Regional fire services want an unmanned aircraft that carries water or extinguishing units where a crew cannot be sent. Please design a tandem-rotor firefighting helicopter drone.

1. Take-off mass is 600 kg. Payload is 300 kg, slung from one point underneath and released on command in flight.
2. It must stay up for 20 minutes with the full payload, and for 3 hours with 150 kg.
3. With its blades off, it must fit a trailer space 4.0 m long, 1.4 m wide and 1.9 m high. Two people must refit the blades in 15 minutes.
4. The turning rotors must stay within 8.5 m by 5.0 m, which is the usable part of a station yard.
5. Standing on the ground, it needs at least 250 mm of clear height under the release point.
6. It runs on pump petrol, the only fuel that the stations keep.
7. If the engine fails, it must still come down under control. Ground crew need a way to stop an idling engine by hand.
8. It works in air from -10 to 45 °C, in rain and in ash. Payload electronics expect 28 V DC.
9. Leave a closed space over each rotor head, at least 250 mm across and 100 mm high, for a vibration absorber that flight tests may call for.
10. We will build 30 a year. The factory cost should stay under 90,000 euros each.
11. We are a light-aircraft and machinery builder. We machine, weld, bend, print and form plastics in house. We also have regular suppliers for composites, castings, forgings, extrusions, mouldings, gears, circuit boards and surface treatment.

The designer's answer:

**Lift that fits a trailer**

At 600 kg the rotors hold up 5,890 N. The trailer sets the layout. With about 0.3 m of body beyond each mast, the masts can stand at most 3.4 m apart. Rotors that don't overlap would then be 3.4 m across and need 5,890 N × 11.6 m/s = 68 kW of ideal hover power. That is about 105 kW from a real rotor. I overlap them instead: 4.5 m rotors on masts 2.98 m apart. The induced speed falls to 8.8 m/s and the ideal power to 52 kW. At an overall efficiency of 0.6, which allows for the overlap, hover takes about 87 kW. A bought turbocharged flat four gives 108 kW at its crank, and 450 N m at 2,283 rpm after its own reducer.

**Two rotors that must not meet**

The overlap forces the rotors to turn in fixed phase. They turn opposite ways, the front blades pass midway between the rear ones, and the rear hub stands 90 mm higher. With the blades centred, their centrelines cross no nearer than about 2,840 mm from the farther mast, outside the 2,250 mm tips. With one blade fully forward and its neighbour fully back on 8° lag stops, that falls to about 2,700 mm. With the front rotor 14.5° further on it would be 2,470 mm, and the chord would use up most of what is left. The bevel wheels' keyways allow this phase but don't force it: a gearbox also fits with its rotor a tooth off, which is 6.7°, and a hub fits 60° off. So whenever either has been off, and before the blades go on, a front hub arm must be turned straight aft, and a rear one must then point straight aft too. Run-up and run-down still need checking with the machine tied down.

Phase rules out a separate drive to each rotor. Both hang on one line shaft at 945 mm height. Putting the engine in line with it fails: the rear shaft would have to run through the crankcase, and the inlet plenum, which reaches 222 mm above the output, would stand about 100 mm through the deck. So the engine sits 280 mm lower, and a toothed belt brings the power up. A gear stage would need another oil-tight case; the belt, clutch and freewheels are catalogue items, which suits the cost aim. The belt pulls 450 / 0.134 = 3.4 kN. Two sprag freewheels carry 650 N m together and the clutch 600 N m, against 450. The freewheels sit between engine and line shaft, so the rotors stay linked when the engine stops.

The rear shaft is 1,562 mm of 50 × 3 aluminium tube. Its first whirling speed is about 3,100 rpm. A 40 mm tube would whirl near 2,500, too close to 2,283. Each rotor has a 17:54 spiral bevel pair, which gives 719 rpm and 225 × 54/17 = 715 N m in the mast. The hub sits on a 34 mm hexagon. The gear cases are milled from 7075: 60 a year don't repay patterns and casting trials.

**Holding a blade that pulls 25 kN**

Blade, cuffs and grip have a mass moment of about 4.4 kg m about the mast: 4.4 × 75.3² = 25 kN. Each blade flaps on a pin 80 mm from the mast, turns in pitch on needle and thrust bearings, and lags on a pin at 270 mm. The lag pin is the worse one: 12.5 kN × 16 mm = 200 N m, or 255 MPa in 20 mm of 42CrMo4. The spindle's 17.6 mm thread relief sees 103 MPa. Drawing the lag pin frees the blade, so trailer work is one nut and one pin a blade.

A moulded carbon blade would be lighter, but it means moulds and hand work for 180 a year. I choose an extruded 6063 spar with a bonded ASA trailing edge, about 350 m of spar a year. Its solid nose puts the centre of mass on the pitch axis, against flutter. The pull stresses the spar to about 50 MPa at the bolts. Bending comes on top, so fatigue life must be tested.

Three 1,500 N linear servos move each swashplate. None is spare, so each is a duplex one: either of its two motors, with its own drive and fuse, can carry on alone. The second motors add about 6 × 0.38 = 2.3 kg. At 22° of pitch a blade resists with about 0.005 kg m² × 75.3² × 0.35 = 10 N m. On the 98 mm horn that is 100 N a link, so the steady load is small. Vibration loads are still unknown. The horn's ball lies on the flap axis, so that flapping does not change pitch.

**Frame, skids and skin**

The frame is TIG-welded S355 box tube, easy to jig and repair. The top longerons carry each gearbox 100 mm beyond the last strut. At 2 g, lift alone gives 2.94 kN × 100 mm / 2,950 mm³ = 100 MPa; with the head's tilting moments I estimate 190. The hook hangs from a 50 × 30 × 3 tube, which sees about 190 MPa at its bolt holes at 2 g. The skid gear is welded 6061 tube. Its cross tubes have 8 mm walls, because they bend most at the lugs, where welding softens them.

The skin is heat-formed ASA, mostly 2 mm thick. Carbon laminate would be stiffer, but the skin carries little more than air loads, so the cost aim decides. Screws seat on steel collars, which keep the plastic from being crushed. The rotor-head caps are spun aluminium and enclose the absorber space.

**Heat, fuel and current**

The coolant carries off roughly 0.3 × 108 = 32 kW. Warming air by 35 K with that takes about 0.86 m³/s, or 20 m/s through the two fans. This is the figure I trust least. Giving the air that speed takes about 190 W before the core's resistance, and the fans draw only 300 W. Larger fans, and the current for them, must be worked out before release. The fans draw through the rear deck opening and blow down and aft, away from the tank. A steel firewall stands between engine and tank, and a stainless shield between silencer and belly.

The HDPE tank holds about 95 litres. The generator gives 40 A. With all six servos at their peak and 2 A for the payload the loads reach 59 A, so a 20 Ah battery shares the bus. A larger share for the payload could overrun the battery's 60 A fuse once the generator stops. Cables from the engine and the rear run forward in two looms under the top longerons; coolant hoses run inboard of them. The stop button cuts ignition and fuel pump, but leaves the servos live.

**Building and reaching it**

The frame is welded first, then skid gear, hook, belt stage, engine, tank and avionics go in. Gearboxes slide in from the ends with their swashplates on. Radiator, skin, heads and blades follow. For a belt change, the belt stage drops out as one, once the couplings are split and the engine is slid back. Side panels and deck come off with the rotors in place.

**Check against the brief**

1. 600 kg and 300 kg: power suffices on paper, as hover takes 87 of 108 kW, or about 90 in 45 °C air; the engine's maker must confirm its output in that heat. The hook is rated at 500 kg, and whether that covers the 600 kg of a 2 g pull is to be asked of its supplier. The empty mass of 287.5 kg is an estimate, to be weighed.
2. Endurance: to be tested. Full payload leaves only 12.5 kg for fuel, about 29 minutes at 0.3 kg/kWh, with no reserve beyond that. The brake, larger fans, air filter, second servo cables and any larger generator may together add 12.5 − 8.7 = 3.8 kg at most, or the 20 minutes are missed; they and the duplex servos must be weighed. With 150 kg and a full tank I expect 3.5 hours.
3. Trailer of 4.0 by 1.4 by 1.9 m: met, under 3.6 m with the grips on, 1.25 m and 1.69 m. The 15 minutes are to be tested.
4. Yard of 8.5 by 5.0 m: met, 7.48 by 4.5 m.
5. Clear height of 250 mm: met, 352 mm under the closed hook and about 303 mm with its beam hanging open.
6. Petrol: the engine burns it, but the pump grade that its turbocharger allows isn't shown yet and must be fixed in the order.
7. Engine failure: freewheels and battery allow autorotation, to be tested. Hand stop: missed until the line shaft has its brake. The button stops the engine, but it sits under the front rotor, and at idle only the clutch lets the rotors stand.
8. 28 V for the payload: met for up to 2 A. The board feeds a socket beside the hook through its own fuse. The load's plug is meant to pull free as the load drops, which is to be tested. The generator has little current to spare, so the fire services must name theirs; more than 2 A may take a larger generator and battery fuse. Cooling at 45 °C: not shown until the fans are resized, then to be tested. Cold starts, rain and ash: to be tested; ash also calls for an engine air filter, which isn't in the model yet.
9. Absorber space of 250 by 100 mm: met, about 300 mm across and 120 mm high at a radius of 125 mm, with a 16 mm stem in the middle.
10. Cost: not costed. Extruded blades, formed skins and catalogue drive parts serve it, but quotes and shop hours must be added up against the 90,000 euros.
11. Workshops: milling, welding, plastic forming and extrusion fit your lists. Spinning the caps is on neither, so a shop for it must be found.

Some weak spots remain. A swashplate has no spare servo, and the two motors of each servo share one screw and one cable; flight on one motor must be tested. A jammed screw or a cut cable would still take the swashplate, so each motor needs its own cable, and the risk of a jam has to be worked out. The front hub is only 1.4 m up, so nobody may approach turning rotors. The line shaft needs a brake that holds the rotors at idle, even against the engine's 450 N m, and can't close in flight. Its place, its clamping force, the heat it takes up and its lock in flight have to be worked out. It eats into the 12.5 kg of fuel, of which 20 minutes take 8.7. ASA lies about 50 mm from the exhaust shield, and its temperature must be measured.

The model that follows doesn't have the brake, the larger fans, the air filter or the second servo cables yet, and that holds up its release.

design.py (build123d, millimetres) builds the pieces and their assembly, and ends with product, the parts list, where each made piece names the folder of its shop programs. Its other words: bodies: what moves as one, the first standing still; joins: how the copies of a body hold; joints: a tree, each at 0 in the pose drawn; stops: copies that meet at the end of a range; loops: pins that close a linkage; couples: gears, screws, belts and cables; cables: drawn only; order: each copy with the way it comes from, and how far; show: about six seconds of the product at work; bends: pressed aside as the other moves; carries: the load of its use; yearly: how many are made in a year; spec: the ratings, loads, sizes and flows of such a product; drives: what moves each axis; tools: tool points with their payload; balances: it walks, flies, swims or balances. Part 1 of 4:

FILE: design.py
"""Tandem-rotor unmanned fire-fighting helicopter, 600 kg class. The origin is on the floor midway between the masts; +x is aft."""
import functools
import math

from build123d import *


# ---------------------------------------------------------------- main sizes
MAST_X = 1490
HUB_Z = {"front": 1400, "rear": 1490}
AZIMUTH = {"front": 30, "rear": 90}  # of each rotor's first blade; the front blades pass midway between the rear ones
ROTOR_R = 2250
BLADES = 3
SHAFT_Z = 945  # line shaft
LEAN = 14  # the sides lean in toward the deck
DECK_Z = 1068
DECK_HALF = 207  # where the sides' planes meet the deck

# ---------------------------------------------------------------- shared features
PITCH = {3: 0.5, 4: 0.7, 5: 0.8, 6: 1, 8: 1.25, 10: 1.5, 12: 1.75, 16: 2}
CLEAR = {3: 3.4, 4: 4.5, 5: 5.5, 6: 6.6, 8: 9, 10: 11, 12: 13}
CORE = {3: 2.5, 4: 3.3, 5: 4.2, 6: 5, 8: 6.8, 10: 8.5, 12: 10.2}
LEAD_IN = 0.5  # chamfer on seats, spigots and shaft ends
PRESS, TIGHT = 0.06, 0.03  # a bearing's seat in aluminium is so much under size, and a ground shaft over size
ON = (Align.CENTER, Align.CENTER, Align.MIN)
UNDER = (Align.CENTER, Align.CENTER, Align.MAX)


def sin(degrees):
    return math.sin(math.radians(degrees))


def cos(degrees):
    return math.cos(math.radians(degrees))


def tan(degrees):
    return math.tan(math.radians(degrees))


def polar(r, degrees):
    return r * cos(degrees), r * sin(degrees)


def facing(at, way, x_dir=None):
    """A place whose z points along way."""
    return Location(Plane(origin=at, x_dir=x_dir, z_dir=way))


def figure(*corners, plane=Plane.XY):
    """A closed outline. (x, y) is a corner, (x, y, r) a rounded one, and [x, y] a point that an arc between its neighbours passes through."""
    with BuildSketch(plane) as sketch:
        with BuildLine():
            ring = [*corners, corners[0]]
            for k, (a, b) in enumerate(zip(ring, ring[1:])):
                if isinstance(b, list):
                    ThreePointArc(a[:2], tuple(b), ring[k + 2][:2])
                elif not isinstance(a, list):
                    Line(a[:2], b[:2])
        make_face()
        for x, y, r in (c for c in corners if len(c) == 3):
            fillet(sketch.vertices().sort_by_distance((x, y, 0))[0], r)
    return sketch.sketch


def belt_round(*circles, plane=Plane.XY):
    """The outline of a string drawn tight round circles (x, y, r), which are listed anticlockwise."""
    normals = [math.degrees(math.atan2(b[1] - a[1], b[0] - a[0]) - math.acos((a[2] - b[2]) / math.dist(a[:2], b[:2])))
               for a, b in zip(circles, [*circles[1:], circles[0]])]
    corners = []
    for (x, y, r), first, last in zip(circles, [normals[-1], *normals], normals):
        start, middle, end = ((x + r * cos(a), y + r * sin(a)) for a in (first, first + (last - first) % 360 / 2, last))
        corners += [start, list(middle), end]
    return figure(*corners, plane=plane)


def stepped(outside, bore=(), edge=LEAD_IN):
    """Half section (r, z) of a turned piece from rows (diameter, from, to), with its outer corners chamfered."""
    corners = [(d / 2, z) for d, *ends in outside for z in ends]
    corners += [(d / 2, z) for d, *ends in reversed(bore or [(0, outside[0][1], outside[-1][2])]) for z in reversed(ends)]
    section = []
    for a, b, c in zip([corners[-1], *corners], corners, [*corners[1:], corners[0]]):
        before, after = Vector(*b) - Vector(*a), Vector(*c) - Vector(*b)
        if b[0] > 0 and before.cross(after).Z > 0 and min(before.length, after.length) > 2.2 * edge > 0 and abs(before.dot(after)) < 1e-6:
            section += [tuple(Vector(*b) - before.normalized() * edge)[:2], tuple(Vector(*b) + after.normalized() * edge)[:2]]
        else:
            section.append(b)
    return section


def turned(section):
    with BuildPart() as piece:
        revolve(figure(*section, plane=Plane.XZ), Axis.Z)
    return piece.part


@functools.cache
def tapped(d, depth):
    """A blind tapped hole from z = 0 down; its core is drilled two pitches deeper."""
    floor = -depth - 2 * PITCH[d]
    return turned([(0, 0), (0, floor - CORE[d] / 2 / tan(70)), (CORE[d] / 2, floor), (CORE[d] / 2, -depth), (d / 2, -depth), (d / 2, 0)])


@functools.cache
def seat(d, depth):
    """A bored seat from z = 0 down, with its lead-in."""
    return turned([(0, 0), (0, -depth), (d / 2, -depth), (d / 2, -LEAD_IN), (d / 2 + LEAD_IN, 0)])


# ---------------------------------------------------------------- skin
SKIN = 2
BOND, NEST = 0.1, 0.6  # glue line or play between shells, and the further room between their blisters
EDGE_R = 7  # between side and deck
FLANGE_Z = DECK_Z - SKIN - BOND  # the cowls' flanges lie under deck and pylons, on the same screws
FLANGE_W = 52
BEND_V = (FLANGE_Z - DECK_Z) / cos(LEAN) - EDGE_R * tan(45 - LEAN / 2)  # where the side turns into the flange
PLATE_HALF = DECK_HALF - 4
# The left side's plane: u runs aft, v up the slope from deck level, n outward.
SIDE = Plane(origin=(0, -DECK_HALF, DECK_Z), x_dir=(1, 0, 0), z_dir=(0, -cos(LEAN), sin(LEAN)))
NOSE_X, TAIL_SEAM_X = -1514, 1560
CHIN_SLOPE = 14
CHIN_Z, TAIL_Z = 781, 856  # the lower edge at NOSE_X, and under the tail
TAIL_CORNER_Y, TAIL_CORNER_X, TAIL_RAKE = 100, 1578, 3.7
SEAM = 0.5
LOWER_EDGE = [(-587, -535), [-297, -434], (12, -358), [298, -306], (584, -270), [1050, -235], (TAIL_SEAM_X, (TAIL_Z - DECK_Z) / cos(LEAN))]
BLISTER = [(-288, -577), [0, -498], (292, -447), (251, -168), (-202, -168)]  # over the cylinder heads
BLISTER_H, BLISTER_R, BLISTER_SLOPE, BLISTER_RIM = 20, 12, 42, 43
CREST_R, FOOT_R = 14, 8  # blends on the outside of blister, hump and pylons
LOUVRE_WINDOW = [(-236, -345, 8), (222, -253, 8), (234, -168, 8), (-196, -168, 8)]
LOUVRE_W, LOUVRE_TOP, LOUVRE_X, LOUVRE_PITCH, LOUVRE_RAKE = 15, -187, -180, 49, 12
LOUVRE_LENGTHS = [134, 121, 109, 97, 86, 76, 66, 58, 50]
LOUVRE_PANEL = [(-306, -396), [0, -327], (324, -266), (300, -115, 36), (-246, -115, 36)]
NOTCH_X, NOTCH_Y, NOTCH_V, NOTCH_D = 818, 212, -66, 54  # left side only
COWL_SCREWS = [(-972, -417), (-355, -434), (355, -285), (1202, -212)]
DECK_SCREW_Y = 161
DECK_SCREWS = [(x, s * DECK_SCREW_Y) for x in (-1340, -1120, -1040, -640, -120, 380, 740, 1140, 1220, 1360) for s in (-1, 1)]
BELLY_SCREWS = [(u, -660) for u in (-688, -290, 290, 688)]
COLLAR_HOLE, COLLAR_T = 9.5, 1  # the screws seat on steel collars, so that the shells are not crushed
BEAD_H, BEAD_R = 6, 5
BEADS = {
    "front": [(-1472, -268), (-589, -498), [-450, -448], (-312, -402), (-306, -376), [-450, -419], (-591, -466, 20), (-1468, -254)],
    "middle": [(-254, -388), [13, -327], (276, -276), (273, -254), [13, -302], (-249, -362)],
    "rear": [(330, -268), [584, -235], (869, -208), [1202, -187], (1556, -175), (1556, -162), [1202, -172], (869, -190), [584, -215], (327, -246)],
}
LATTICE, INFILL = 3, 1.5
BELLY = [(-991, -438), (-719, -695, 8), (721, -695, 8), (1207, -239), (1226, -194), [900, -214], (584, -238), [298, -274], (12, -326), [-297, -402], (-587, -502), (-991, -396)]
PORT, PORT_D = (89, -599), 120
PORT_FLAT = 52  # below its centre
WINDOWS = [
    [(-738, -624, 5), (-705, -642, 8), (-458, -642, 6), (-434, -611, 25), (-375, -602, 8), (-375, -480, 10), (-558, -544, 20)],
    [(-283, -576, 10), (3, -500, 8), (-1, -394, 8), (-254, -454, 10)],
    [(27, -495, 8), (288, -447, 10), (273, -345, 8), (22, -389, 8)],
    [(-268, -640, 5), (20, -643, 6), [11, -605], (22, -562, 5)],
    [(158, -643, 6), (336, -643, 8), (336, -503, 8), (138, -538, 5), [165, -588]],
    [(379, -440, 10), (674, -407, 8), (741, -282, 8), (379, -322, 10)],
    [(697, -409, 8), (988, -385, 10), (1125, -260, 6), (769, -282, 10)],
    [(379, -643, 10), (535, -643, 10), (636, -464, 8), (379, -502, 10)],
    [(569, -625, 10), (709, -643, 10), (932, -436, 6), (664, -462, 10)],
]
RIBS = [((384, -472, 16), (983, -410, 9)), ((-425, -652, 17), (-346, -627, 10))]  # tapering ribs: each end's u, v and radius
RIB_SUNK, RIB_FOOT_R = 4, 2
BLISTER_VENT = ((52, -528), (88, -521), 12)
LIGHT, LIGHT_HOLE = (611, -670), 8
DECK_FROM, DECK_TO = -1082, 1186
HATCHES = [(-856, -607), (-150, 99), (140, 389), (576, 1174)]
HATCH_HALF = 80
PUCKS, PUCK_HOLE = [(-883, -114), (544, -114)], 13
HUMP_AXIS_Z, HUMP_R, HUMP_X, HUMP_ARC, HUMP_FRONT = 933, 207, -470, 546, -576
PYLON_TOP = 1295
# Each row: z, then the circles (x, y, r) that the section is drawn round; those with a y have a twin on the other side.
PYLONS = {
    "front": [(1068, (-1514, 0, 198), (-1138, 0, 45)), (1165, (-1511, 0, 172), (-1175, 0, 42)), (1230, (-1499, 0, 146), (-1199, 0, 39)), (1295, (-1486, 0, 118), (-1223, 0, 36))],
    "rear": [(1068, (1262, 0, 60), (1480, 30, 155), (1580, 100, 98)), (1152, (1293, 0, 55), (1480, 24, 138), (1572, 80, 92)),
             (1225, (1321, 0, 50), (1478, 16, 124), (1549, 56, 86)), (1295, (1347, 0, 45), (1474, 8, 110), (1520, 34, 80))],
}
FACETS = {"front": ((-1151, 1209), (-1262, PYLON_TOP)), "rear": ((1266, 1215), (1359, PYLON_TOP))}
VENT_Z, VENT_R, VENT_W, VENT_PITCH, VENT_SLOTS = 1012, 92, 12, 24, 7
VENT_BAR = 10  # each side of the seam
TAIL_VENT = (1647, 1176, 50, 96)  # x and z of its centre, height, width
VENT_TILT = 25  # the pylons' vents are cut at this angle from upright
NOSE_FRAME = Plane(origin=(NOSE_X, 0, CHIN_Z), x_dir=(0, -1, 0), z_dir=(-cos(CHIN_SLOPE), 0, sin(CHIN_SLOPE)))  # z points out of the nose


def half_width(z):
    return DECK_HALF + (DECK_Z - z) * tan(LEAN)


def handed(part, side):
    """The right side's piece is the left one's mirror image."""
    return part if side == "left" else mirror(part, Plane.YZ)


@functools.cache
def side_form(inset, play=0, ribs=False):
    """What lies behind the side's face, inset below its outside, with the blister and the belly's ribs. play: how much deeper the blister lies."""
    foot, under = -10, inset + play
    with BuildPart() as form:
        with Locations((0, -400, -inset)):
            Box(3400, 900, 60, align=UNDER)
        levels = []
        for n in (foot, BLISTER_H - under):
            with BuildSketch(Plane.XY.offset(n), mode=Mode.PRIVATE) as level:
                add(figure(*BLISTER))
                offset(amount=BLISTER_R + (BLISTER_H - n) / tan(BLISTER_SLOPE) - under / sin(BLISTER_SLOPE))
            levels.append(level.sketch)
        loft(levels, ruled=True)
        fillet(form.edges().group_by(Axis.Z)[-1], CREST_R - under)
        fillet(form.faces().filter_by(Plane.XY).sort_by(Axis.Z)[1].inner_wires()[0].edges(), FOOT_R + inset)
        for (u0, v0, r0), (u1, v1, r1) in RIBS * ribs:
            sunk = SKIN + BOND - inset
            length = math.dist((u0, v0), (u1, v1))
            with BuildPart(mode=Mode.PRIVATE) as rib:
                with BuildSketch():
                    add(belt_round((0, 0, r0 + sunk), (length, 0, r1 + sunk)))
                    split(bisect_by=Plane.XZ)
                revolve(axis=Axis.X)
            add(Pos(u0, v0, -SKIN - RIB_SUNK) * Rot(0, 0, math.degrees(math.atan2(v1 - v0, u1 - u0))) * rib.part)
            feet = form.faces().filter_by(Plane.XY).sort_by(Axis.Z)[1].inner_wires()
            fillet(feet.sort_by_distance((u0, v0, -inset))[0].edges(), RIB_FOOT_R + inset)
    return form.part


def cowl_outline():
    """The side, as far up as its bend."""
    chin = (CHIN_Z - DECK_Z) / cos(LEAN)
    return figure((NOSE_X + 1, chin), *LOWER_EDGE, (TAIL_SEAM_X, BEND_V), (NOSE_X + 1 + (BEND_V - chin) * cos(LEAN) * tan(CHIN_SLOPE), BEND_V))


def blister_outline(gap=0):
    with BuildSketch() as outline:
        add(figure(*BLISTER))
        offset(amount=BLISTER_RIM - gap)
    return outline.sketch


def cowl_side(side):
    with BuildSketch() as flat:
        add(cowl_outline())
        add(blister_outline(), mode=Mode.SUBTRACT)
        if side == "left":
            add(belt_round((NOTCH_X, NOTCH_V, 8), (NOTCH_X, BEND_V, NOTCH_D / 2)), mode=Mode.SUBTRACT)
        with Locations(*COWL_SCREWS):
            Circle(COLLAR_HOLE / 2, mode=Mode.SUBTRACT)
    return flat.sketch


def cowl_flanges(side):
    """From and to along the top edge; the notch parts the left one."""
    start = cowl_outline().vertices().group_by(Axis.Y)[-1].sort_by(Axis.X)[0].X + 2
    return [(start, NOTCH_X - NOTCH_D / 2), (NOTCH_X + NOTCH_D / 2, TAIL_SEAM_X)] if side == "left" else [(start, TAIL_SEAM_X)]


def flange_holes():
    """Each deck screw's x, and its distance along the flange from the bend."""
    bend_end = SIDE.from_local_coords((0, BEND_V, -EDGE_R)).Y
    return [(x, y - bend_end) for x, y in DECK_SCREWS if y < 0]


def make_cowl(side):
    """The side, bent in at the top to a flange under the deck."""
    edge = lambda r, angle, run=0: (BEND_V + r * sin(angle) + run * cos(angle), r * cos(angle) - EDGE_R - run * sin(angle))
    outer, inner, angle = EDGE_R, EDGE_R - SKIN, 90 - LEAN
    section = [edge(outer, 0), list(edge(outer, angle / 2)), edge(outer, angle), edge(outer, angle, FLANGE_W), edge(inner, angle, FLANGE_W), edge(inner, angle), list(edge(inner, angle / 2)), edge(inner, 0)]
    with BuildPart() as cowl:
        extrude(cowl_side(side), SKIN, dir=(0, 0, -1))
        for start, end in cowl_flanges(side):
            extrude(figure(*section, plane=Plane.YZ.offset(start)), end - start, dir=(1, 0, 0))
        with Locations(*[Pos(x, *edge(outer, angle, run)) * Rot(-angle, 0, 0) for x, run in flange_holes()]):
            Cylinder(COLLAR_HOLE / 2, 3 * SKIN, mode=Mode.SUBTRACT)
    return handed(cowl.part, side)


def make_blister(side):
    """Carries the cowl's edge over the cylinder heads."""
    with BuildPart() as blister:
        add(side_form(0))
        add(side_form(SKIN), mode=Mode.SUBTRACT)
        for outline in (blister_outline(0.3), cowl_outline()):
            extrude(outline, 50, both=True, mode=Mode.INTERSECT)
        extrude(figure(*LOUVRE_WINDOW), 50, both=True, mode=Mode.SUBTRACT)
    return handed(blister.part, side)


def louvre_slots():
    with BuildSketch() as slots:
        for k, length in enumerate(LOUVRE_LENGTHS):
            with Locations((LOUVRE_X + k * LOUVRE_PITCH - length / 2 * sin(LOUVRE_RAKE), LOUVRE_TOP - length / 2 * cos(LOUVRE_RAKE))):
                SlotCenterToCenter(length, LOUVRE_W, rotation=90 - LOUVRE_RAKE)
    return slots.sketch


def make_louvre_panel(side):
    with BuildPart() as panel:
        add(side_form(-SKIN - BOND, -NEST / 2))
        add(side_form(-BOND, -NEST / 2), mode=Mode.SUBTRACT)
        extrude(figure(*LOUVRE_PANEL), 50, both=True, mode=Mode.INTERSECT)
        extrude(louvre_slots(), 50, both=True, mode=Mode.SUBTRACT)
    return handed(panel.part, side)


def make_bead(which, side):
    """The raised strip that stiffens the cowl's lower edge."""
    with BuildPart() as bead:
        extrude(figure(*BEADS[which]), BEAD_H, dir=(0, 0, 1))
        chamfer(bead.edges().group_by(Axis.Z)[-1], BEAD_R)
    return handed(bead.part, side)


def belly_openings():
    """What passes through both lattice and infill, beside the screws."""
    (u0, v0), (u1, v1), width = BLISTER_VENT
    with BuildSketch() as openings:
        with Locations(PORT):
            Circle(PORT_D / 2)
        with Locations((PORT[0], PORT[1] - PORT_FLAT)):
            Rectangle(PORT_D, 20, align=(Align.CENTER, Align.MAX), mode=Mode.SUBTRACT)
        fillet(openings.vertices().group_by(Axis.Y)[0], 8)
        add(belt_round((u0, v0, width / 2), (u1, v1, width / 2)))
    return openings.sketch


def belly_shell(inset, thickness, play, ribs, windows):
    with BuildPart() as shell:
        add(side_form(inset, play, ribs))
        add(side_form(inset + thickness, play, ribs), mode=Mode.SUBTRACT)
        extrude(figure(*BELLY), 50, both=True, mode=Mode.INTERSECT)
        for opening in [belly_openings(), *(figure(*w) for w in windows)]:
            extrude(opening, 50, both=True, mode=Mode.SUBTRACT)
        with Locations(*COWL_SCREWS, *BELLY_SCREWS):
            Cylinder(COLLAR_HOLE / 2, 40, mode=Mode.SUBTRACT)
        with Locations(LIGHT):
            Cylinder(LIGHT_HOLE / 2, 40, mode=Mode.SUBTRACT)
    return shell.part


def make_lattice(side):
    return handed(belly_shell(SKIN + BOND, LATTICE, NEST, True, WINDOWS), side)


def make_infill(side):
    return handed(belly_shell(SKIN + LATTICE + 2 * BOND, INFILL, 2 * NEST, False, []), side)


def deck_form(inset):
    """The deck, and the hump over the upper pulley."""
    with BuildPart() as form:
        with BuildSketch(Plane.XY.offset(HUMP_AXIS_Z)):
            with Locations((HUMP_X, HUMP_R - HUMP_ARC)):
                Circle(HUMP_ARC - inset)
            with Locations((HUMP_X + 80, 0)):
                Rectangle(480, 300, align=(Align.CENTER, Align.MIN), mode=Mode.INTERSECT)
        revolve(axis=Axis((0, 0, HUMP_AXIS_Z), (1, 0, 0)))
        front = Plane(origin=(HUMP_FRONT, 0, DECK_Z), z_dir=(1, 0, -1)).offset(inset)
        split(bisect_by=front)
        split(bisect_by=Plane.XY.offset(DECK_Z - 15))
        fillet([e for e in form.faces().filter_by(front)[0].edges() if e.geom_type != GeomType.LINE], CREST_R - inset)
        with Locations((0, 0, DECK_Z - inset)):
            Box(2500, 2 * DECK_HALF + 40, 20, align=UNDER)
        fillet(max(form.faces().filter_by(Plane.XY), key=lambda f: f.center().Z).inner_wires()[0].edges(), FOOT_R + inset)
    return form.part


def hatch_outlines():
    with BuildSketch() as hatches:
        for x0, x1 in HATCHES:
            with Locations(((x0 + x1) / 2, 0)):
                RectangleRounded(x1 - x0, 2 * HATCH_HALF, 12)
    return hatches.sketch


def top_screws(piece):
    """Those of the front pylon, the deck or the rear pylon."""
    return [(x, y) for x, y in DECK_SCREWS if piece == ("front" if x < DECK_FROM else "rear" if x > DECK_TO else "deck")]


def make_deck():
    with BuildPart() as deck:
        add(deck_form(0))
        add(deck_form(SKIN), mode=Mode.SUBTRACT)
        with Locations((DECK_FROM, 0, 0)):
            Box(DECK_TO - DECK_FROM, 2 * PLATE_HALF, 1400, align=(Align.MIN, Align.CENTER, Align.MIN), mode=Mode.INTERSECT)
        extrude(hatch_outlines(), 1400, mode=Mode.SUBTRACT)
        with Locations(*PUCKS):
            Cylinder(PUCK_HOLE / 2, 1400, align=ON, mode=Mode.SUBTRACT)
        with Locations(*top_screws("deck")):
            Cylinder(COLLAR_HOLE / 2, 1400, align=ON, mode=Mode.SUBTRACT)
        with Locations((NOTCH_X, -NOTCH_Y)):
            Cylinder(NOTCH_D / 2, 1400, align=ON, mode=Mode.SUBTRACT)
    return deck.part


def pylon_form(end, inset):
    """The pylon on its piece of deck; it runs on a little above the rim."""
    rows = PYLONS[end]
    beyond = lambda a, b, z: (z, *(tuple(q + (q - p) * (z - b[0]) / (b[0] - a[0]) for p, q in zip(c, d)) for c, d in zip(a[1:], b[1:])))
    rows = [beyond(rows[1], rows[0], DECK_Z - 8), *rows[1:-1], beyond(rows[-2], rows[-1], PYLON_TOP + 8)]
    sections = []
    for (z, *circles), wall_slope in zip(rows, (15, 22, 27, 29)):
        circles = [(x, y, r - inset / cos(wall_slope)) for x, y, r in circles]
        ring = [(x, -y, r) for x, y, r in circles] + [c for c in reversed(circles) if c[1]]
        sections.append(belt_round(*ring, plane=Plane.XY.offset(z)))
    (x0, z0), (x1, z1) = FACETS[end]
    inward = math.copysign(1, x0)
    with BuildPart() as form:
        loft(sections)
        facet = Plane(origin=(x0, 0, z0), z_dir=(inward * (z1 - z0), 0, -abs(x1 - x0))).offset(inset)
        split(bisect_by=facet)
        fillet([e for e in form.faces().filter_by(facet)[0].edges() if e.center().Z < PYLON_TOP + 7], CREST_R - inset)
        with Locations((inward * 1400, 0, DECK_Z - inset)):
            Box(740, 2 * DECK_HALF + 40, 20, align=UNDER)
    return form.part


def pylon_outline(end):
    if end == "front":
        return figure((DECK_FROM - SEAM, -PLATE_HALF), (DECK_FROM - SEAM, PLATE_HALF), (NOSE_X, PLATE_HALF), [NOSE_X - PLATE_HALF, 0], (NOSE_X, -PLATE_HALF))
    r = PLATE_HALF - TAIL_CORNER_Y
    return figure((DECK_TO + SEAM, PLATE_HALF), (DECK_TO + SEAM, -PLATE_HALF), (TAIL_CORNER_X + r + 2, -PLATE_HALF, r), (TAIL_CORNER_X + r + 2, PLATE_HALF, r))


def vent_rows():
    """The nose vent: each slot's y, and how far it reaches above and below the vent's centre."""
    ys = [(k - VENT_SLOTS // 2) * VENT_PITCH for k in range(VENT_SLOTS)]
    return [(y, math.sqrt(VENT_R ** 2 - y * y)) for y in ys]


def vent_frame(end):
    if end == "rear":
        return Pos(TAIL_VENT[0], 0, TAIL_VENT[1]) * Rot(0, VENT_TILT, 0)
    return Pos(NOSE_X - PYLONS["front"][0][1][2] + VENT_BAR * tan(LEAN), 0, DECK_Z + VENT_BAR) * Rot(0, -VENT_TILT, 0)


def pylon_vents(end):
    """In the vent's frame. The front ones are the tips of the nose's slots."""
    r = PYLONS["front"][0][1][2]
    with BuildSketch() as vents:
        if end == "rear":
            RectangleRounded(*TAIL_VENT[2:], 8)
        else:
            for y, reach in vent_rows()[1:-1]:
                length = max(VENT_W + 1, (VENT_Z + reach - DECK_Z) * sin(VENT_TILT + LEAN))
                with Locations(((r - math.sqrt(r * r - y * y)) * cos(VENT_TILT) + length / 2, y)):
                    SlotOverall(length, VENT_W)
    return vents.sketch


def make_pylon(end):
    with BuildPart() as pylon:
        add(pylon_form(end, 0))
        add(pylon_form(end, SKIN), mode=Mode.SUBTRACT)
        extrude(pylon_outline(end), PYLON_TOP, dir=(0, 0, 1), mode=Mode.INTERSECT)
        extrude(vent_frame(end) * Pos(0, 0, 12) * pylon_vents(end), 72 if end == "rear" else 50, both=True, mode=Mode.SUBTRACT)
        with Locations(*top_screws(end)):
            Cylinder(COLLAR_HOLE / 2, PYLON_TOP, align=ON, mode=Mode.SUBTRACT)
    return pylon.part


def nose_form(inset):
    """A cone that runs into the two sides, in the nose cap's own frame."""
    low, top = CHIN_Z - 80, FLANGE_Z - inset
    r = lambda z: half_width(z) - inset / cos(LEAN)
    half = figure((0, low), (r(low), low), (r(top), top, EDGE_R - inset), (0, top), plane=Plane.YZ.offset(NOSE_X))
    with BuildPart() as form:
        revolve(half, Axis((NOSE_X, 0, 0), (0, 0, 1)), 180)
        extrude([*half.faces(), *mirror(half, Plane.XZ, mode=Mode.PRIVATE).faces()], 120, dir=(1, 0, 0))
    return NOSE_FRAME.to_local_coords(form.part)


def nose_slots():
    rise = lambda z: (z - CHIN_Z - half_width(z) * tan(CHIN_SLOPE)) * cos(CHIN_SLOPE)
    with BuildSketch() as slots:
        for y, reach in vent_rows():
            drop = (half_width(VENT_Z) - math.sqrt(half_width(VENT_Z) ** 2 - y * y)) * sin(CHIN_SLOPE)
            low, high = rise(VENT_Z - reach) + drop, rise(min(VENT_Z + reach, FLANGE_Z - VENT_BAR)) + drop
            with Locations((y, (low + high) / 2)):
                SlotOverall(high - low, VENT_W, rotation=90)
    return slots.sketch


def nose_window():
    """The opening in the cap's top, which leaves a flange; in the plane of x and z."""
    return belt_round((0, 80, PLATE_HALF - 30), (0, -100, PLATE_HALF - 30), plane=Plane.XZ)


def make_nose_cap():
    with BuildPart() as cap:
        add(nose_form(0))
        add(nose_form(SKIN), mode=Mode.SUBTRACT)
        Box(700, 400, 400, align=(Align.CENTER, Align.MIN, Align.MIN), mode=Mode.INTERSECT)
        extrude(Pos(0, 0, 200) * nose_slots(), 200, mode=Mode.SUBTRACT)
        extrude(Pos(0, 200, 0) * nose_window(), 200, dir=(0, 1, 0), mode=Mode.SUBTRACT)
    return cap.part


def tail_form(inset):
    sections = []
    for z in (TAIL_Z - 10, FLANGE_Z - inset):
        half = half_width(z) - inset / cos(LEAN)
        r = half - TAIL_CORNER_Y
        back = TAIL_CORNER_X + r - (DECK_Z - z) * tan(TAIL_RAKE)
        sections.append(belt_round((1450, -TAIL_CORNER_Y, r), (back - r, -TAIL_CORNER_Y, r), (back - r, TAIL_CORNER_Y, r), (1450, TAIL_CORNER_Y, r), plane=Plane.XY.offset(z)))
    with BuildPart() as form:
        loft(sections, ruled=True)
        fillet(form.edges().group_by(Axis.Z)[-1], EDGE_R - inset)
    return form.part


def tail_window():
    return figure((1500, -170), (1652, -170, 75), (1652, 170, 75), (1500, 170))


def make_tail_cap():
    with BuildPart() as cap:
        add(tail_form(0))
        add(tail_form(SKIN), mode=Mode.SUBTRACT)
        with Locations((TAIL_SEAM_X + SEAM, 0, TAIL_Z)):
            Box(300, 700, 300, align=(Align.MIN, Align.CENTER, Align.MIN), mode=Mode.INTERSECT)
        extrude(Pos(0, 0, FLANGE_Z - 10) * tail_window(), 20, dir=(0, 0, 1), mode=Mode.SUBTRACT)
    return cap.part


# ---------------------------------------------------------------- frame: TIG-welded square tube
TUBE, WEB, TUBE_WALL, TUBE_R = 30, 25, 1.5, 2
LONGERON_H, LONGERON_WALL = 40, 2  # the top ones carry the rotors on their overhangs: 190 MPa at 2 g
TOP_Y, TOP_Z, TOP_END = 183, 1035, 1562
LOW_Z, LOW_END = 425, 800
TRUSS_TOP, TRUSS_FOOT = TOP_Z - TUBE / 2, LOW_Z + TUBE / 2
LOW_Y = TOP_Y + (TRUSS_TOP - TRUSS_FOOT) * tan(LEAN)
TRUSS_N = (LOW_Y - half_width(TRUSS_FOOT)) * cos(LEAN)  # the truss's middle plane, below the side's face
WEBS = {"Strut": (719, 1390), "Outer brace": (682, 880), "Inner brace": (650, 400), "Post": (355, 355)}  # x at foot and top
BELT_X, CAGE_HALF = -470, 60
TOP_CROSS_X = [-1300, -925, 480]
CAGE_CROSS_X, RADIATOR_CROSS_X = [BELT_X - CAGE_HALF - TUBE / 2, BELT_X + CAGE_HALF + TUBE / 2], [960, 1300]
TOP_CROSS_HOLE = 140
BEARER_X, ISOLATOR_Y, ENGINE_FOOT_Y = 215, 200, 60
TANK_CROSS_X = [435, 700]
LOW_CROSS_X = [-700, *TANK_CROSS_X]
HOOK_X, HOOK_BEAM_H, HOOK_BOLT_Y = 89, 50, 45
PAYLOAD_REACH, SOCKET_PLATE_T = 16, 3  # the payload's socket hangs from a plate at half the hook beam's height, where bending stresses it least
PAYLOAD_AT = (HOOK_X + TUBE / 2 + PAYLOAD_REACH, 110, LOW_Z + (HOOK_BEAM_H - TUBE - SOCKET_PLATE_T) / 2)
TRAY_Z, TRAY_BOLT_Y, TRAY_TUBE = 760, 190, 20
GEARBOX_BOLT_X, GEARBOX_THREAD = 55, 24
FIREWALL_T, FIREWALL_TOP = 0.8, 900
BOSS_D = 14
# Wherever a bolt passes through a frame tube, a sleeve is welded in and dressed flush: its bolt and length
SLEEVES = {"Crush sleeve": (10, TUBE), "Hook sleeve": (10, HOOK_BEAM_H), "Bearer sleeve": (8, TUBE), "Tray sleeve": (5, TRAY_TUBE)}
SLEEVE_D = {5: 10, 8: 16, 10: 18}
SKIN_DEPTH = SKIN + LATTICE + INFILL + 2 * BOND
UPPER_BOSS_L = -TRUSS_N - WEB / 2 - SKIN_DEPTH
LOWER_BOSS_L = (-SIDE.from_local_coords((0, BELLY_SCREWS[0][1], -SKIN_DEPTH)).Y - LOW_Y - TUBE / 2) / cos(LEAN)
AERIAL_X, AERIAL_L = 683, 95

# ---------------------------------------------------------------- skid gear
SKID_Y, SKID_D, SKID_WALL = 600, 42, 2.5
SKID_BEND_X, SKID_BEND_R, SKID_BEND, SKID_TOE_Z, TOE_CAP = -969, 200, 42, 102, 2
SKID_END, SKID_HEEL, SKID_END_Z = 1176, 1017, 28
SKID_TOE_STOCK = 110
ARCH_X, ARCH_Z, KNEE_Y, FOOT_X = 765, 378, 372, 850
LEG_D, LEG_WALL, LEG_SHORT = 48, 4, 12
ARCH_WALL = 8  # the cross tubes bend most at their lugs, where the welds soften them
HARDPOINT = 26
FOOT_BOLT_X, DOUBLER_L, DOUBLER_D = 44, 130, 36.5
FOOT_BOLTS = [s * FOOT_X + t * FOOT_BOLT_X for s in (-1, 1) for t in (-1, 1)]
SKID_PIN_X, SKID_PIN_Z, SKID_PIN_T = 555, 106, 8
LUG_T, GUSSET_T, GUSSET_L = 6, 4, 100
ARCH_RAKE = math.degrees(math.atan2(FOOT_X - ARCH_X, ARCH_Z - SKID_D / 2))
ARCH_H = math.hypot(FOOT_X - ARCH_X, ARCH_Z - SKID_D / 2)
LEG_SLOPE = math.degrees(math.atan2(ARCH_H, SKID_Y - KNEE_Y))
LEG_L = math.hypot(ARCH_H, SKID_Y - KNEE_Y)

# ---------------------------------------------------------------- line shafts
SHAFT_D, SHAFT_WALL = 50, 3
SHAFT_BOLTS = [(17, "y"), (34, "z")]  # fitted, in reamed holes: from the tube's end, and their direction
COUPLING_L, COUPLING_HUB, COUPLING_SOCKET, COUPLING_D = 112, 46, 48, 110
COUPLING_FLOAT = 3  # each hub is slid along its key to suit the welded frame, and then set by its screw
PINION_COUPLING_X, MAIN_COUPLING_X = 200, 70


def truss_point(x, z, side=-1):
    return Vector(x, side * (TOP_Y + (TRUSS_TOP - z) * tan(LEAN)), z)


def web_cut(name):
    """A web member's length, and the mitre and bevel that make its ends level."""
    run = truss_point(WEBS[name][1], TRUSS_TOP) - truss_point(WEBS[name][0], TRUSS_FOOT)
    return run.length, (-math.degrees(math.atan(abs(run.X) * cos(LEAN) / run.Z)), -math.degrees(math.atan(sin(LEAN) * run.length / run.Z)))


def square(size, wall=TUBE_WALL, high=None):
    return {"type": "box", "w": size, "h": high or size, "wall": wall, "r": max(TUBE_R, wall + 0.5)}


def pipe(d, wall):
    return {"type": "tube", "d": d, "wall": wall}


def sawn_list():
    """Each sawn piece along x from 0: section, length, (mitre, bevel) of both ends, and its holes (x, "y" or "z", d)."""
    plain = (0, 0)
    top, low = 2 * TOP_Y - TUBE, 2 * LOW_Y - TUBE
    tray = 2 * (-truss_point(0, TRAY_Z).Y - WEB / 2 / cos(LEAN))
    bearer = 2 * ISOLATOR_Y + 50
    pair = lambda length, y, d, along="z": [(length / 2 + s * y, along, d) for s in (-1, 1)]
    pieces = {
        "Top longeron": (square(TUBE, LONGERON_WALL, LONGERON_H), 2 * TOP_END, plain, plain, [h for s in (-1, 1) for h in pair(2 * TOP_END, MAST_X + s * GEARBOX_BOLT_X, SLEEVE_D[10])]),
        "Lower longeron": (square(TUBE, LONGERON_WALL), 2 * LOW_END, plain, plain, pair(2 * LOW_END, ARCH_X, SLEEVE_D[10], "y")),
        "Top cross tube": (square(TUBE), top, plain, plain, []),
        "Top bearer": (square(TUBE), top, plain, plain, pair(top, TOP_CROSS_HOLE, SLEEVE_D[8])),
        "Lower cross tube": (square(TUBE), low, plain, plain, []),
        "Lower bearer": (square(TUBE), low, plain, plain, pair(low, ISOLATOR_Y, SLEEVE_D[10])),
        "Hook beam": (square(TUBE, 3, HOOK_BEAM_H), low, plain, plain, pair(low, HOOK_BOLT_Y, SLEEVE_D[10])),
        "Tray bearer": (square(TRAY_TUBE), tray, (0, LEAN), (0, -LEAN), pair(tray, TRAY_BOLT_Y, SLEEVE_D[5])),
        "Engine bearer": (square(TUBE, 2), bearer, plain, plain, pair(bearer, ISOLATOR_Y, SLEEVE_D[10]) + pair(bearer, ENGINE_FOOT_Y, SLEEVE_D[10])),
        "Arch tube": (pipe(LEG_D, ARCH_WALL), 2 * KNEE_Y, (-LEG_SLOPE / 2, 0), (LEG_SLOPE / 2, 0), []),
        "Foot doubler": (pipe(DOUBLER_D, 2), DOUBLER_L, plain, plain, pair(DOUBLER_L, FOOT_BOLT_X, CLEAR[6], "y")),
    }
    for name in WEBS:
        length, cut = web_cut(name)
        pieces[name] = (square(WEB, 1.5 if name == "Strut" else 1.2), length, cut, cut, [])
    for name, way in (("Front line shaft", 1), ("Rear line shaft", -1)):
        length = MAST_X + way * BELT_X - PINION_COUPLING_X - MAIN_COUPLING_X - 2 * (COUPLING_L - COUPLING_SOCKET)
        pieces[name] = (pipe(SHAFT_D, SHAFT_WALL), length, plain, plain, [h for x, along in SHAFT_BOLTS for h in pair(length, length / 2 - x, 10, along)])
    return pieces


SAWN = sawn_list()


def sawn(section, length, start, end, holes=()):
    with BuildPart() as tube:
        with BuildSketch(Plane.YZ.offset(-50)):
            if section["type"] == "box":
                RectangleRounded(section["w"], section["h"], section["r"])
                RectangleRounded(section["w"] - 2 * section["wall"], section["h"] - 2 * section["wall"], section["r"] - section["wall"], mode=Mode.SUBTRACT)
            else:
                Circle(section["d"] / 2)
                if "wall" in section:
                    Circle(section["d"] / 2 - section["wall"], mode=Mode.SUBTRACT)
        extrude(amount=length + 100)
        for x, (mitre, bevel), keep in ((0, start, Keep.TOP), (length, end, Keep.BOTTOM)):
            split(bisect_by=Plane(origin=(x, 0, 0), z_dir=(1, -tan(mitre), -tan(bevel))), keep=keep)
        for x, along, d in holes:
            with Locations((x, 0, 0)):
                Cylinder(d / 2, 80, rotation=(90 * (along == "y"), 0, 0), mode=Mode.SUBTRACT)
    return tube.part


def make_tube(name):
    return sawn(*SAWN[name])


UPPER_BOSS = stepped([(BOSS_D, 0, UPPER_BOSS_L)], [(6, 0, UPPER_BOSS_L)])
LOWER_BOSS = ({"type": "round", "d": BOSS_D}, LOWER_BOSS_L, (0, 0), (0, LEAN))


def sleeve_section(name):
    bolt, length = SLEEVES[name]
    return stepped([(SLEEVE_D[bolt] - 0.1, 0, length)], [(CLEAR[bolt], 0, length)])


def make_sleeve(name):
    return turned(sleeve_section(name))


TAPPED_SLEEVE = stepped([(SLEEVE_D[10] - 0.1, 0, LONGERON_H)])


def make_tapped_sleeve():
    """Takes a gearbox's bolt from below."""
    with BuildPart() as sleeve:
        add(turned(TAPPED_SLEEVE))
        with Locations((0, 0, LONGERON_H)):
            add(tapped(10, GEARBOX_THREAD), mode=Mode.SUBTRACT)
    return sleeve.part


DECK_BOSS = ({"type": "rect", "w": 2 * (TOP_Y - TUBE / 2 - DECK_SCREW_Y), "h": BOSS_D, "r": 0.5}, 16)


def make_deck_boss():
    with BuildPart() as boss:
        with BuildSketch(Plane.YZ):
            RectangleRounded(*(DECK_BOSS[0][size] for size in "whr"))
            Circle(3, mode=Mode.SUBTRACT)
        extrude(amount=DECK_BOSS[1])
    return boss.part


def make_firewall():
    """Between engine and tank, on the rear posts; its y is the height."""
    low, top = ((-truss_point(0, z).Y, z) for z in (TRUSS_FOOT + 5, FIREWALL_TOP))
    with BuildPart() as wall:
        extrude(figure((-low[0], low[1], 5), (*low, 5), (*top, 5), (-top[0], top[1], 5)), FIREWALL_T, dir=(0, 0, 1))
    return wall.part


def make_socket_plate():
    """Stands out from the hook beam's aft face on x = 0."""
    with BuildPart() as plate:
        with BuildSketch():
            add(figure((0, -14), (2 * PAYLOAD_REACH, -14, 8), (2 * PAYLOAD_REACH, 14, 8), (0, 14)))
            with Locations((PAYLOAD_REACH, 0)):
                Circle(CLEAR[12] / 2, mode=Mode.SUBTRACT)
        extrude(amount=SOCKET_PLATE_T)
    return plate.part


def make_upper_boss():
    return turned(UPPER_BOSS)


def make_lower_boss():
    with BuildPart() as boss:
        add(sawn(*LOWER_BOSS))
        Cylinder(3, 60, rotation=(0, 90, 0), mode=Mode.SUBTRACT)
    return boss.part


def skid_cuts():
    """The level cut at the toe and the slant under the heel, in the plane of x and z."""
    slope = SKID_END_Z / (SKID_END - SKID_HEEL)
    return [figure((-1300, SKID_TOE_Z), (-1050, SKID_TOE_Z), (-1050, 200), (-1300, 200), plane=Plane.XZ),
            figure((SKID_HEEL - 90, -90 * slope), (SKID_HEEL - 90, -60), (SKID_END + 60, -60), (SKID_END + 60, SKID_END_Z + 60 * slope), plane=Plane.XZ)]


def make_skid():
    with BuildPart() as skid:
        with BuildLine(Plane.XZ):
            runner = Line((SKID_END, SKID_D / 2), (SKID_BEND_X, SKID_D / 2))
            bend = CenterArc((SKID_BEND_X, SKID_D / 2 + SKID_BEND_R), SKID_BEND_R, -90, -SKID_BEND)
            PolarLine((SKID_BEND_X - SKID_BEND_R * sin(SKID_BEND), SKID_D / 2 + SKID_BEND_R * (1 - cos(SKID_BEND))), SKID_TOE_STOCK, 180 - SKID_BEND)
        with BuildSketch(Plane.YZ.offset(SKID_END)):
            with Locations((0, SKID_D / 2)):
                Circle(SKID_D / 2)
                Circle(SKID_D / 2 - SKID_WALL, mode=Mode.SUBTRACT)
        sweep()
        for cut in skid_cuts():
            extrude(cut, SKID_D, both=True, mode=Mode.SUBTRACT)
        with Locations(*[(x, 0, SKID_D / 2) for x in FOOT_BOLTS]):
            Cylinder(CLEAR[6] / 2, 60, rotation=(90, 0, 0), mode=Mode.SUBTRACT)
    return skid.part


def make_toe_cap():
    with BuildPart() as cap:
        with BuildSketch():
            Ellipse(SKID_D / 2 / sin(SKID_BEND), SKID_D / 2)
        extrude(amount=TOE_CAP)
    return cap.part


LEG = (pipe(LEG_D, LEG_WALL), LEG_L - LEG_SHORT, (-LEG_SLOPE / 2, 0), (0, 0))


def skid_axis(hand):
    """The skid's direction in a leg's own frame: x down the leg, y outward in the arch's plane."""
    return Vector(sin(ARCH_RAKE) * sin(LEG_SLOPE), -sin(ARCH_RAKE) * cos(LEG_SLOPE), hand * cos(ARCH_RAKE))


def make_leg(hand):
    with BuildPart() as leg:
        add(sawn(*LEG, [(HARDPOINT, "z", CLEAR[10])]))
        with Locations(facing((LEG_L, 0, 0), skid_axis(hand))):
            Cylinder(SKID_D / 2 + 0.1, 120, mode=Mode.SUBTRACT)  # coped to the skid
    return leg.part


def make_gusset():
    with BuildPart() as gusset:
        extrude(figure((-6, 0), (-GUSSET_L, 0), (-GUSSET_L, -5), (GUSSET_L * cos(LEG_SLOPE) - 5 * sin(LEG_SLOPE), -GUSSET_L * sin(LEG_SLOPE) - 5 * cos(LEG_SLOPE)),
                       polar(GUSSET_L, -LEG_SLOPE), polar(6, -LEG_SLOPE)), GUSSET_T, dir=(0, 0, 1))
    return gusset.part


def make_arch_lug():
    with BuildPart() as lug:
        with BuildSketch():
            add(figure((-28, 4), (28, 4), (17, LOW_Z - ARCH_Z + 17, 15), (-17, LOW_Z - ARCH_Z + 17, 15)))
            Circle(LEG_D / 2 + 0.1, mode=Mode.SUBTRACT)
            with Locations((0, LOW_Z - ARCH_Z)):
                Circle(CLEAR[10] / 2, mode=Mode.SUBTRACT)
        extrude(amount=LUG_T)
    return lug.part


def make_skid_pin():
    with BuildPart() as pin:
        with BuildSketch():
            add(figure((-17, 8), (17, 8), (17, 24), (8, SKID_PIN_Z - SKID_D / 2, 7), (-8, SKID_PIN_Z - SKID_D / 2, 7), (-17, 24)))
            Circle(SKID_D / 2 + 0.1, mode=Mode.SUBTRACT)
        extrude(amount=SKID_PIN_T)
    return pin.part


# ---------------------------------------------------------------- rotor gearboxes
# Their origin is where mast and pinion meet; the pinion lies along +x.
MODULE, WHEEL_TEETH, PINION_TEETH, FACE, SPIRAL, BACKLASH = 4, 54, 17, 32, 25, 0.4
CONE_L = MODULE * math.hypot(WHEEL_TEETH, PINION_TEETH) / 2
WHEEL_CONE = math.degrees(math.atan2(WHEEL_TEETH, PINION_TEETH))
WHEEL_TIMING = (180 - sum(AZIMUTH.values())) % (360 / WHEEL_TEETH) / 2  # from keyway to tooth gap: sets the rotors' phase
SHAFT_TURN = -((AZIMUTH["front"] + WHEEL_TIMING) % (360 / WHEEL_TEETH)) * WHEEL_TEETH / PINION_TEETH
TAPER = {30207: (35, 72, 18.25, 17, 15), 30209: (45, 85, 20.75, 19, 16)}  # bore, outside, width, cone's width, cup's width
CASE_R, CASE_WALL, CASE_FLOOR, CASE_BOTTOM, CASE_TOP = 114, 5, -44, -52, 60
FLANGE_R, FLANGE_T, LID_BOLT_R, LID_BOLTS = 134, 10, 127, [30, 70, 110, 150, 210, 250, 290, 330]
SEAL_GROOVE = (116, 119.4, 1.9)  # radii and depth, for a 2.5 cord
SHIM = 0.5  # chosen on assembly: under the cartridge for the mesh, under the lower cup for the mast's preload
PAD_X, PAD_HALF, CARTRIDGE_D, CARTRIDGE_BOLT_R = 132, 54, 84, 53
DRAIN = (-80, 0)
LID_TOP = TRUSS_TOP - SHAFT_Z
WHEEL_FROM, WHEEL_TO = 20, 62
GREASE_RING_D, GREASE_RING_T = 83, 0.3  # the splash does not reach the upper bearing, so it is packed with grease above this ring
UPPER_CUP = WHEEL_TO + GREASE_RING_T + TAPER[30209][2]
TOWER_D, TOWER_TOP, GUIDE_BOLT_R = 108, 95, 46
BREATHER, SPEED_SENSOR = polar(92, 120), polar(92, 240)
GEARBOX_BOLTS = [(s * GEARBOX_BOLT_X, t * TOP_Y) for s in (-1, 1) for t in (-1, 1)]
PINION_BACK, PINION_SPAN = 115, 55
SEAL_NUT_X = PINION_BACK + PINION_SPAN
PINION_END = PINION_COUPLING_X + COUPLING_HUB
MAST_D, MAST_BORE, HUB_HALF, HUB_FOOT = 40, 22, 25, 28
SHOULDER_R, FLAT_R = 2, 1  # the mast's fillets: above the upper bearing's seat, and at the foot of the hexagon
HUB_FLATS, HUB_PLAY = 34, 0.05  # the hexagon that drives the hub: 95 MPa at 860 N m
MAST_TOP = HUB_HALF + 23
KEYS = {"shaft": (8, 7, 40, 4), "freewheel": (10, 8, 40, 3), "pulley": (12, 8, 40, 5), "wheel": (14, 9, 40, 5.5)}  # DIN 6885 A: width, height, length, depth in the shaft

# ---------------------------------------------------------------- swashplates
SWASH_Z = 1232
GUIDE_D, GUIDE_BORE, GUIDE_TOP, GUIDE_FLANGE = 50, 44, SWASH_Z - SHAFT_Z + 34, 10
SERVO_R, SERVO_AT, SERVO_FOOT, SERVO_HEAD = 90, [60, 180, 300], LID_TOP + 18, -26
SERVO_L = SWASH_Z - SHAFT_Z + SERVO_HEAD - SERVO_FOOT
SERVO_STROKE = [-32, 18]  # down adds pitch; the flight computers keep the tilt within 10 degrees
BALL_HALF, LUG_W = 9, 16  # half a rod end's ball, and the lug that it is bolted to
LINK_R = 76
SCISSOR_L, SCISSOR_W, SCISSOR_CHEEK, CLAMP_T, CLAMP_REACH, CLAMP_SLIT = 55, 12, 8, 14, 18, 3.2
DRIVE_CLAMP_D, GUIDE_CLAMP_D = MAST_D + 0.04, GUIDE_D - 0.02
DRIVE_CLAMP_Z, FIXED_CLAMP_Z = 50, -90  # from the swashplate's centre
ROD_END_L, ROD_END_THREAD, JAM_NUT = 36, 14, 4
PLAIN_EYE, HORN_EYE = (8, 8, 10.5), (9, 6.5, 15)  # the ball's radius, the eye's width and the end of its neck; the horn's eye tilts further


def keyway(kind):
    """The pocket in a shaft: its floor on z = 0, its length along x."""
    with BuildPart() as pocket:
        with BuildSketch():
            SlotOverall(KEYS[kind][2], KEYS[kind][0])
        extrude(amount=KEYS[kind][1])
    return pocket.part


def key_place(kind, d, z, azimuth=0):
    """A key in a shaft along z, on its +x side at azimuth 0."""
    return Rot(0, 0, azimuth) * facing((d / 2 - KEYS[kind][3], 0, z), (1, 0, 0), (0, 0, 1))


def key_top(kind, d):
    return d / 2 + KEYS[kind][1] - KEYS[kind][3] + 0.3


def hub_keyway(kind, d):
    with BuildPart() as slot:
        Box(key_top(kind, d), KEYS[kind][0] + 0.04, 600, align=(Align.MIN, Align.CENTER, Align.CENTER))
    return slot.part


def make_key(kind):
    return keyway(kind)


def cartridge_bolts():
    return [polar(CARTRIDGE_BOLT_R, 45 + 90 * k) for k in range(4)]


def make_gear_case():
    with BuildPart() as case:
        for r, z in ((CASE_R + CASE_WALL, CASE_BOTTOM), (FLANGE_R, CASE_TOP - FLANGE_T)):
            with BuildSketch(Plane.XY.offset(z)):
                x = math.sqrt(r * r - PAD_HALF ** 2)
                add(figure((x, PAD_HALF, 11), [-r, 0], (x, -PAD_HALF, 11), (PAD_X, -PAD_HALF), (PAD_X, PAD_HALF)))
            extrude(amount=CASE_TOP - z)
        with Locations((0, 0, CASE_FLOOR)):
            Cylinder(CASE_R, CASE_TOP - CASE_FLOOR, align=ON, mode=Mode.SUBTRACT)
            Cylinder(TAPER[30207][1] / 2 + 9, TAPER[30207][4], align=ON)
        with Locations((0, 0, CASE_FLOOR + TAPER[30207][4])):
            add(seat(TAPER[30207][1] - PRESS, TAPER[30207][4] + SHIM), mode=Mode.SUBTRACT)
        with BuildSketch(Plane.XY.offset(CASE_TOP)):
            Circle(SEAL_GROOVE[1])
            Circle(SEAL_GROOVE[0], mode=Mode.SUBTRACT)
        extrude(amount=-SEAL_GROOVE[2], mode=Mode.SUBTRACT)
        with Locations(*[(*polar(LID_BOLT_R, a), CASE_TOP) for a in LID_BOLTS]):
            Cylinder(3, FLANGE_T, align=UNDER, mode=Mode.SUBTRACT)
        with Locations((*DRAIN, CASE_FLOOR)):
            Cylinder(5, 10, align=UNDER, mode=Mode.SUBTRACT)
        with Locations(Plane.YZ.offset(PAD_X)):
            add(seat(CARTRIDGE_D, 34), mode=Mode.SUBTRACT)
            with Locations(*cartridge_bolts()):
                add(tapped(8, 15), mode=Mode.SUBTRACT)
    return case.part


def lug_face(r, azimuth, z):
    """Where a ball at radius r bears on its lug; z is the bolt's axis, and runs clockwise from the lug to the bolt's head."""
    return Rot(0, 0, azimuth) * facing((r, BALL_HALF, z), (0, -1, 0), (1, 0, 0))


def lug_outline(r0, r1, azimuth):
    return Rot(0, 0, azimuth) * figure((r0, BALL_HALF), (r1, BALL_HALF, 2), (r1, BALL_HALF + LUG_W, 2), (r0, BALL_HALF + LUG_W))

def make_gear_lid():
    ear_x, ear_y = GEARBOX_BOLT_X + 14, TOP_Y + 14
    with BuildPart() as lid:
        with BuildSketch(Plane.XY.offset(CASE_TOP)):
            Circle(FLANGE_R)
            add(figure((-ear_x - 30, 0), (-ear_x, -ear_y, 12), (ear_x, -ear_y, 12), (ear_x + 30, 0), (ear_x, ear_y, 12), (-ear_x, ear_y, 12)))
            fillet([v for v in vertices() if abs(math.hypot(v.X, v.Y) - FLANGE_R) < 0.01 and abs(v.Y) > 1], 20)
            with Locations((PAD_X, 0)):
                Rectangle(20, 200, align=(Align.MIN, Align.CENTER), mode=Mode.SUBTRACT)
        extrude(amount=LID_TOP - CASE_TOP)
        with Locations((0, 0, CASE_TOP)):
            Cylinder(CASE_R - 0.07, 4, align=UNDER)  # spigot
            Cylinder(TOWER_D / 2, TOWER_TOP - CASE_TOP, align=ON)
        with BuildSketch(Plane.XY.offset(CASE_TOP - 4)):
            Circle(CASE_R - 5)
            Circle(TOWER_D / 2, mode=Mode.SUBTRACT)
        extrude(amount=10, mode=Mode.SUBTRACT)
        for a in SERVO_AT:
            extrude(Pos(0, 0, LID_TOP) * lug_outline(SERVO_R - 11, SERVO_R + 11, a), SERVO_FOOT + 10 - LID_TOP, dir=(0, 0, 1))
            with Locations(lug_face(SERVO_R, a, SERVO_FOOT)):
                Cylinder(4, LUG_W, align=UNDER, mode=Mode.SUBTRACT)
        with Locations(facing((0, 0, CASE_TOP - 4), (0, 0, -1))):
            add(seat(TAPER[30209][1] - PRESS, UPPER_CUP - CASE_TOP + 4), mode=Mode.SUBTRACT)
        with Locations((0, 0, TOWER_TOP)):
            add(seat(GUIDE_SPIGOT, 20), mode=Mode.SUBTRACT)
            with PolarLocations(GUIDE_BOLT_R, 4, 45):
                add(tapped(6, 8), mode=Mode.SUBTRACT)
        for d, spots in ((CLEAR[6], [polar(LID_BOLT_R, a) for a in LID_BOLTS]), (10, [BREATHER, SPEED_SENSOR]), (CLEAR[10], GEARBOX_BOLTS)):
            with Locations(*spots):
                Cylinder(d / 2, LID_TOP, align=ON, mode=Mode.SUBTRACT)
    return lid.part


CUP_A, CUP_B = PINION_BACK + TAPER[30207][2], SEAL_NUT_X - TAPER[30207][2]
CARTRIDGE_X, CARTRIDGE_FLANGE_D, CARTRIDGE_FLANGE_T = PAD_X + SHIM, 122, 10
RING_SQUEEZE, RING_ROOM = 0.8, 1.35  # a groove's depth and width, in cords
CARTRIDGE_RING, NUT_RING, GUIDE_RING = (79, 2.5, 121), (35, 2, SEAL_NUT_X), (70, 2, TOWER_TOP - 6)  # O-rings: bore, cord, and where the groove begins


def grooved(d, start, end, ring):
    """Rows of a spigot with its O-ring's groove."""
    _, cord, z = ring
    return [(d - 0.04, start, z), (d - 2 * RING_SQUEEZE * cord, z, z + RING_ROOM * cord), (d - 0.04, z + RING_ROOM * cord, end)]


CARTRIDGE = stepped([*grooved(CARTRIDGE_D, 116, CARTRIDGE_X, CARTRIDGE_RING), (CARTRIDGE_FLANGE_D, CARTRIDGE_X, CARTRIDGE_X + CARTRIDGE_FLANGE_T), (CARTRIDGE_D, CARTRIDGE_X + CARTRIDGE_FLANGE_T, 186)],
                    [(72 - PRESS, 116, CUP_A), (62, CUP_A, CUP_B), (72 - PRESS, CUP_B, 186)])
PINION_SPACER = stepped([(43, PINION_BACK + TAPER[30207][3], SEAL_NUT_X - TAPER[30207][3])], [(35.1, PINION_BACK + TAPER[30207][3], SEAL_NUT_X - TAPER[30207][3])])
NUT_THREAD_X = SEAL_NUT_X + RING_ROOM * NUT_RING[1]
SEAL_NUT_D, SEAL_NUT_FLATS, SEAL_NUT_FLAT_L = 50, 46, 9
GUIDE_SPIGOT, GUIDE_DRAIN = 74, (4, TOWER_TOP + 5.5)  # the drain lets rain off the seal
GUIDE = stepped([*grooved(GUIDE_SPIGOT, TOWER_TOP - 8, TOWER_TOP, GUIDE_RING), (TOWER_D, TOWER_TOP, TOWER_TOP + GUIDE_FLANGE), (GUIDE_D - 0.06, TOWER_TOP + GUIDE_FLANGE, GUIDE_TOP)],
                [(62, TOWER_TOP - 8, TOWER_TOP + 3), (GUIDE_BORE, TOWER_TOP + 3, GUIDE_TOP)])


def make_cartridge():
    with BuildPart() as cartridge:
        add(turned(CARTRIDGE))
        with Locations(*cartridge_bolts()):
            Cylinder(CLEAR[8] / 2, 200, align=ON, mode=Mode.SUBTRACT)
    return cartridge.part


def make_mesh_shim():
    with BuildPart() as shim:
        with BuildSketch():
            Circle(CARTRIDGE_FLANGE_D / 2)
            Circle(CARTRIDGE_D / 2 + 0.3, mode=Mode.SUBTRACT)
            with Locations(*cartridge_bolts()):
                Circle(CLEAR[8] / 2, mode=Mode.SUBTRACT)
        extrude(amount=SHIM)
    return shim.part


def make_pinion_spacer():
    """Faced to length on assembly, for the pinion bearings' preload."""
    return turned(PINION_SPACER)


def seal_nut_section(stock=0):
    """stock: left on the outside for grinding."""
    return stepped([(SEAL_NUT_D + 2 * stock, SEAL_NUT_X, SEAL_NUT_X + 28)],
                   [(35 + 2 * RING_SQUEEZE * NUT_RING[1], SEAL_NUT_X, NUT_THREAD_X), (35, NUT_THREAD_X, SEAL_NUT_X + 16), (37, SEAL_NUT_X + 16, SEAL_NUT_X + 28)])


def make_seal_nut():
    """Clamps both cones on their spacer, with thread-locker, and is the hardened and ground track of the lip seal."""
    with BuildPart() as nut:
        add(turned(seal_nut_section()))
        with Locations(*[(s * (SEAL_NUT_FLATS / 2 + 5), 0, SEAL_NUT_X + 28) for s in (-1, 1)]):
            Box(10, 50, SEAL_NUT_FLAT_L, align=UNDER, mode=Mode.SUBTRACT)
    return nut.part


def make_guide():
    with BuildPart() as guide:
        add(turned(GUIDE))
        with PolarLocations(GUIDE_BOLT_R, 4, 45):
            Cylinder(CLEAR[6] / 2, 200, align=ON, mode=Mode.SUBTRACT)
        with Locations(facing((0, 0, GUIDE_DRAIN[1]), (1, 0, 0))):
            Cylinder(GUIDE_DRAIN[0] / 2, TOWER_D, align=ON, mode=Mode.SUBTRACT)
    return guide.part


def mast_seats(stock=0):
    """The ground seats of the lower bearing, and of wheel and upper bearing. stock: left on them for grinding."""
    more = TIGHT + 2 * stock
    return [(35 + more, CASE_FLOOR + 2, CASE_FLOOR + TAPER[30207][2]), (45 + more, WHEEL_FROM, UPPER_CUP + 3)]


def mast_section(end, stock=0):
    (lower, upper), hub = mast_seats(stock), HUB_Z[end] - SHAFT_Z
    neck = hub + HUB_HALF - 3
    section = stepped([lower, (54, lower[2], upper[1]), upper, (MAST_D, upper[2], neck), (27.5, neck, neck + 3), (30, neck + 3, hub + MAST_TOP)], [(MAST_BORE, lower[1], hub + MAST_TOP)])
    return [(*corner, SHOULDER_R) if corner == (MAST_D / 2, upper[2]) else corner for corner in section]


WHEEL_KEYS = [("wheel", 45, (WHEEL_FROM + WHEEL_TO) / 2, azimuth) for azimuth in (0, 180)]


def make_mast(end):
    flat, hub = (HUB_FLATS - HUB_PLAY) / 2, HUB_Z[end] - SHAFT_Z
    cut = figure((flat, hub - HUB_FOOT, FLAT_R), (MAST_D, hub - HUB_FOOT), (MAST_D, hub + HUB_HALF), (flat, hub + HUB_HALF), plane=Plane.YZ)
    with BuildPart() as mast:
        add(turned(mast_section(end)))
        for k in range(6):
            extrude(Rot(0, 0, 60 * k) * cut, MAST_D / 2, both=True, mode=Mode.SUBTRACT)
        for key in WHEEL_KEYS:
            add(key_place(*key) * keyway("wheel"), mode=Mode.SUBTRACT)
    return mast.part


def cone_point(cone, distance, height):
    """(r, z) of a point above the pitch cone; the height is as at the heel."""
    h = height * distance / CONE_L
    return distance * sin(cone) + h * cos(cone), distance * cos(cone) - h * sin(cone)
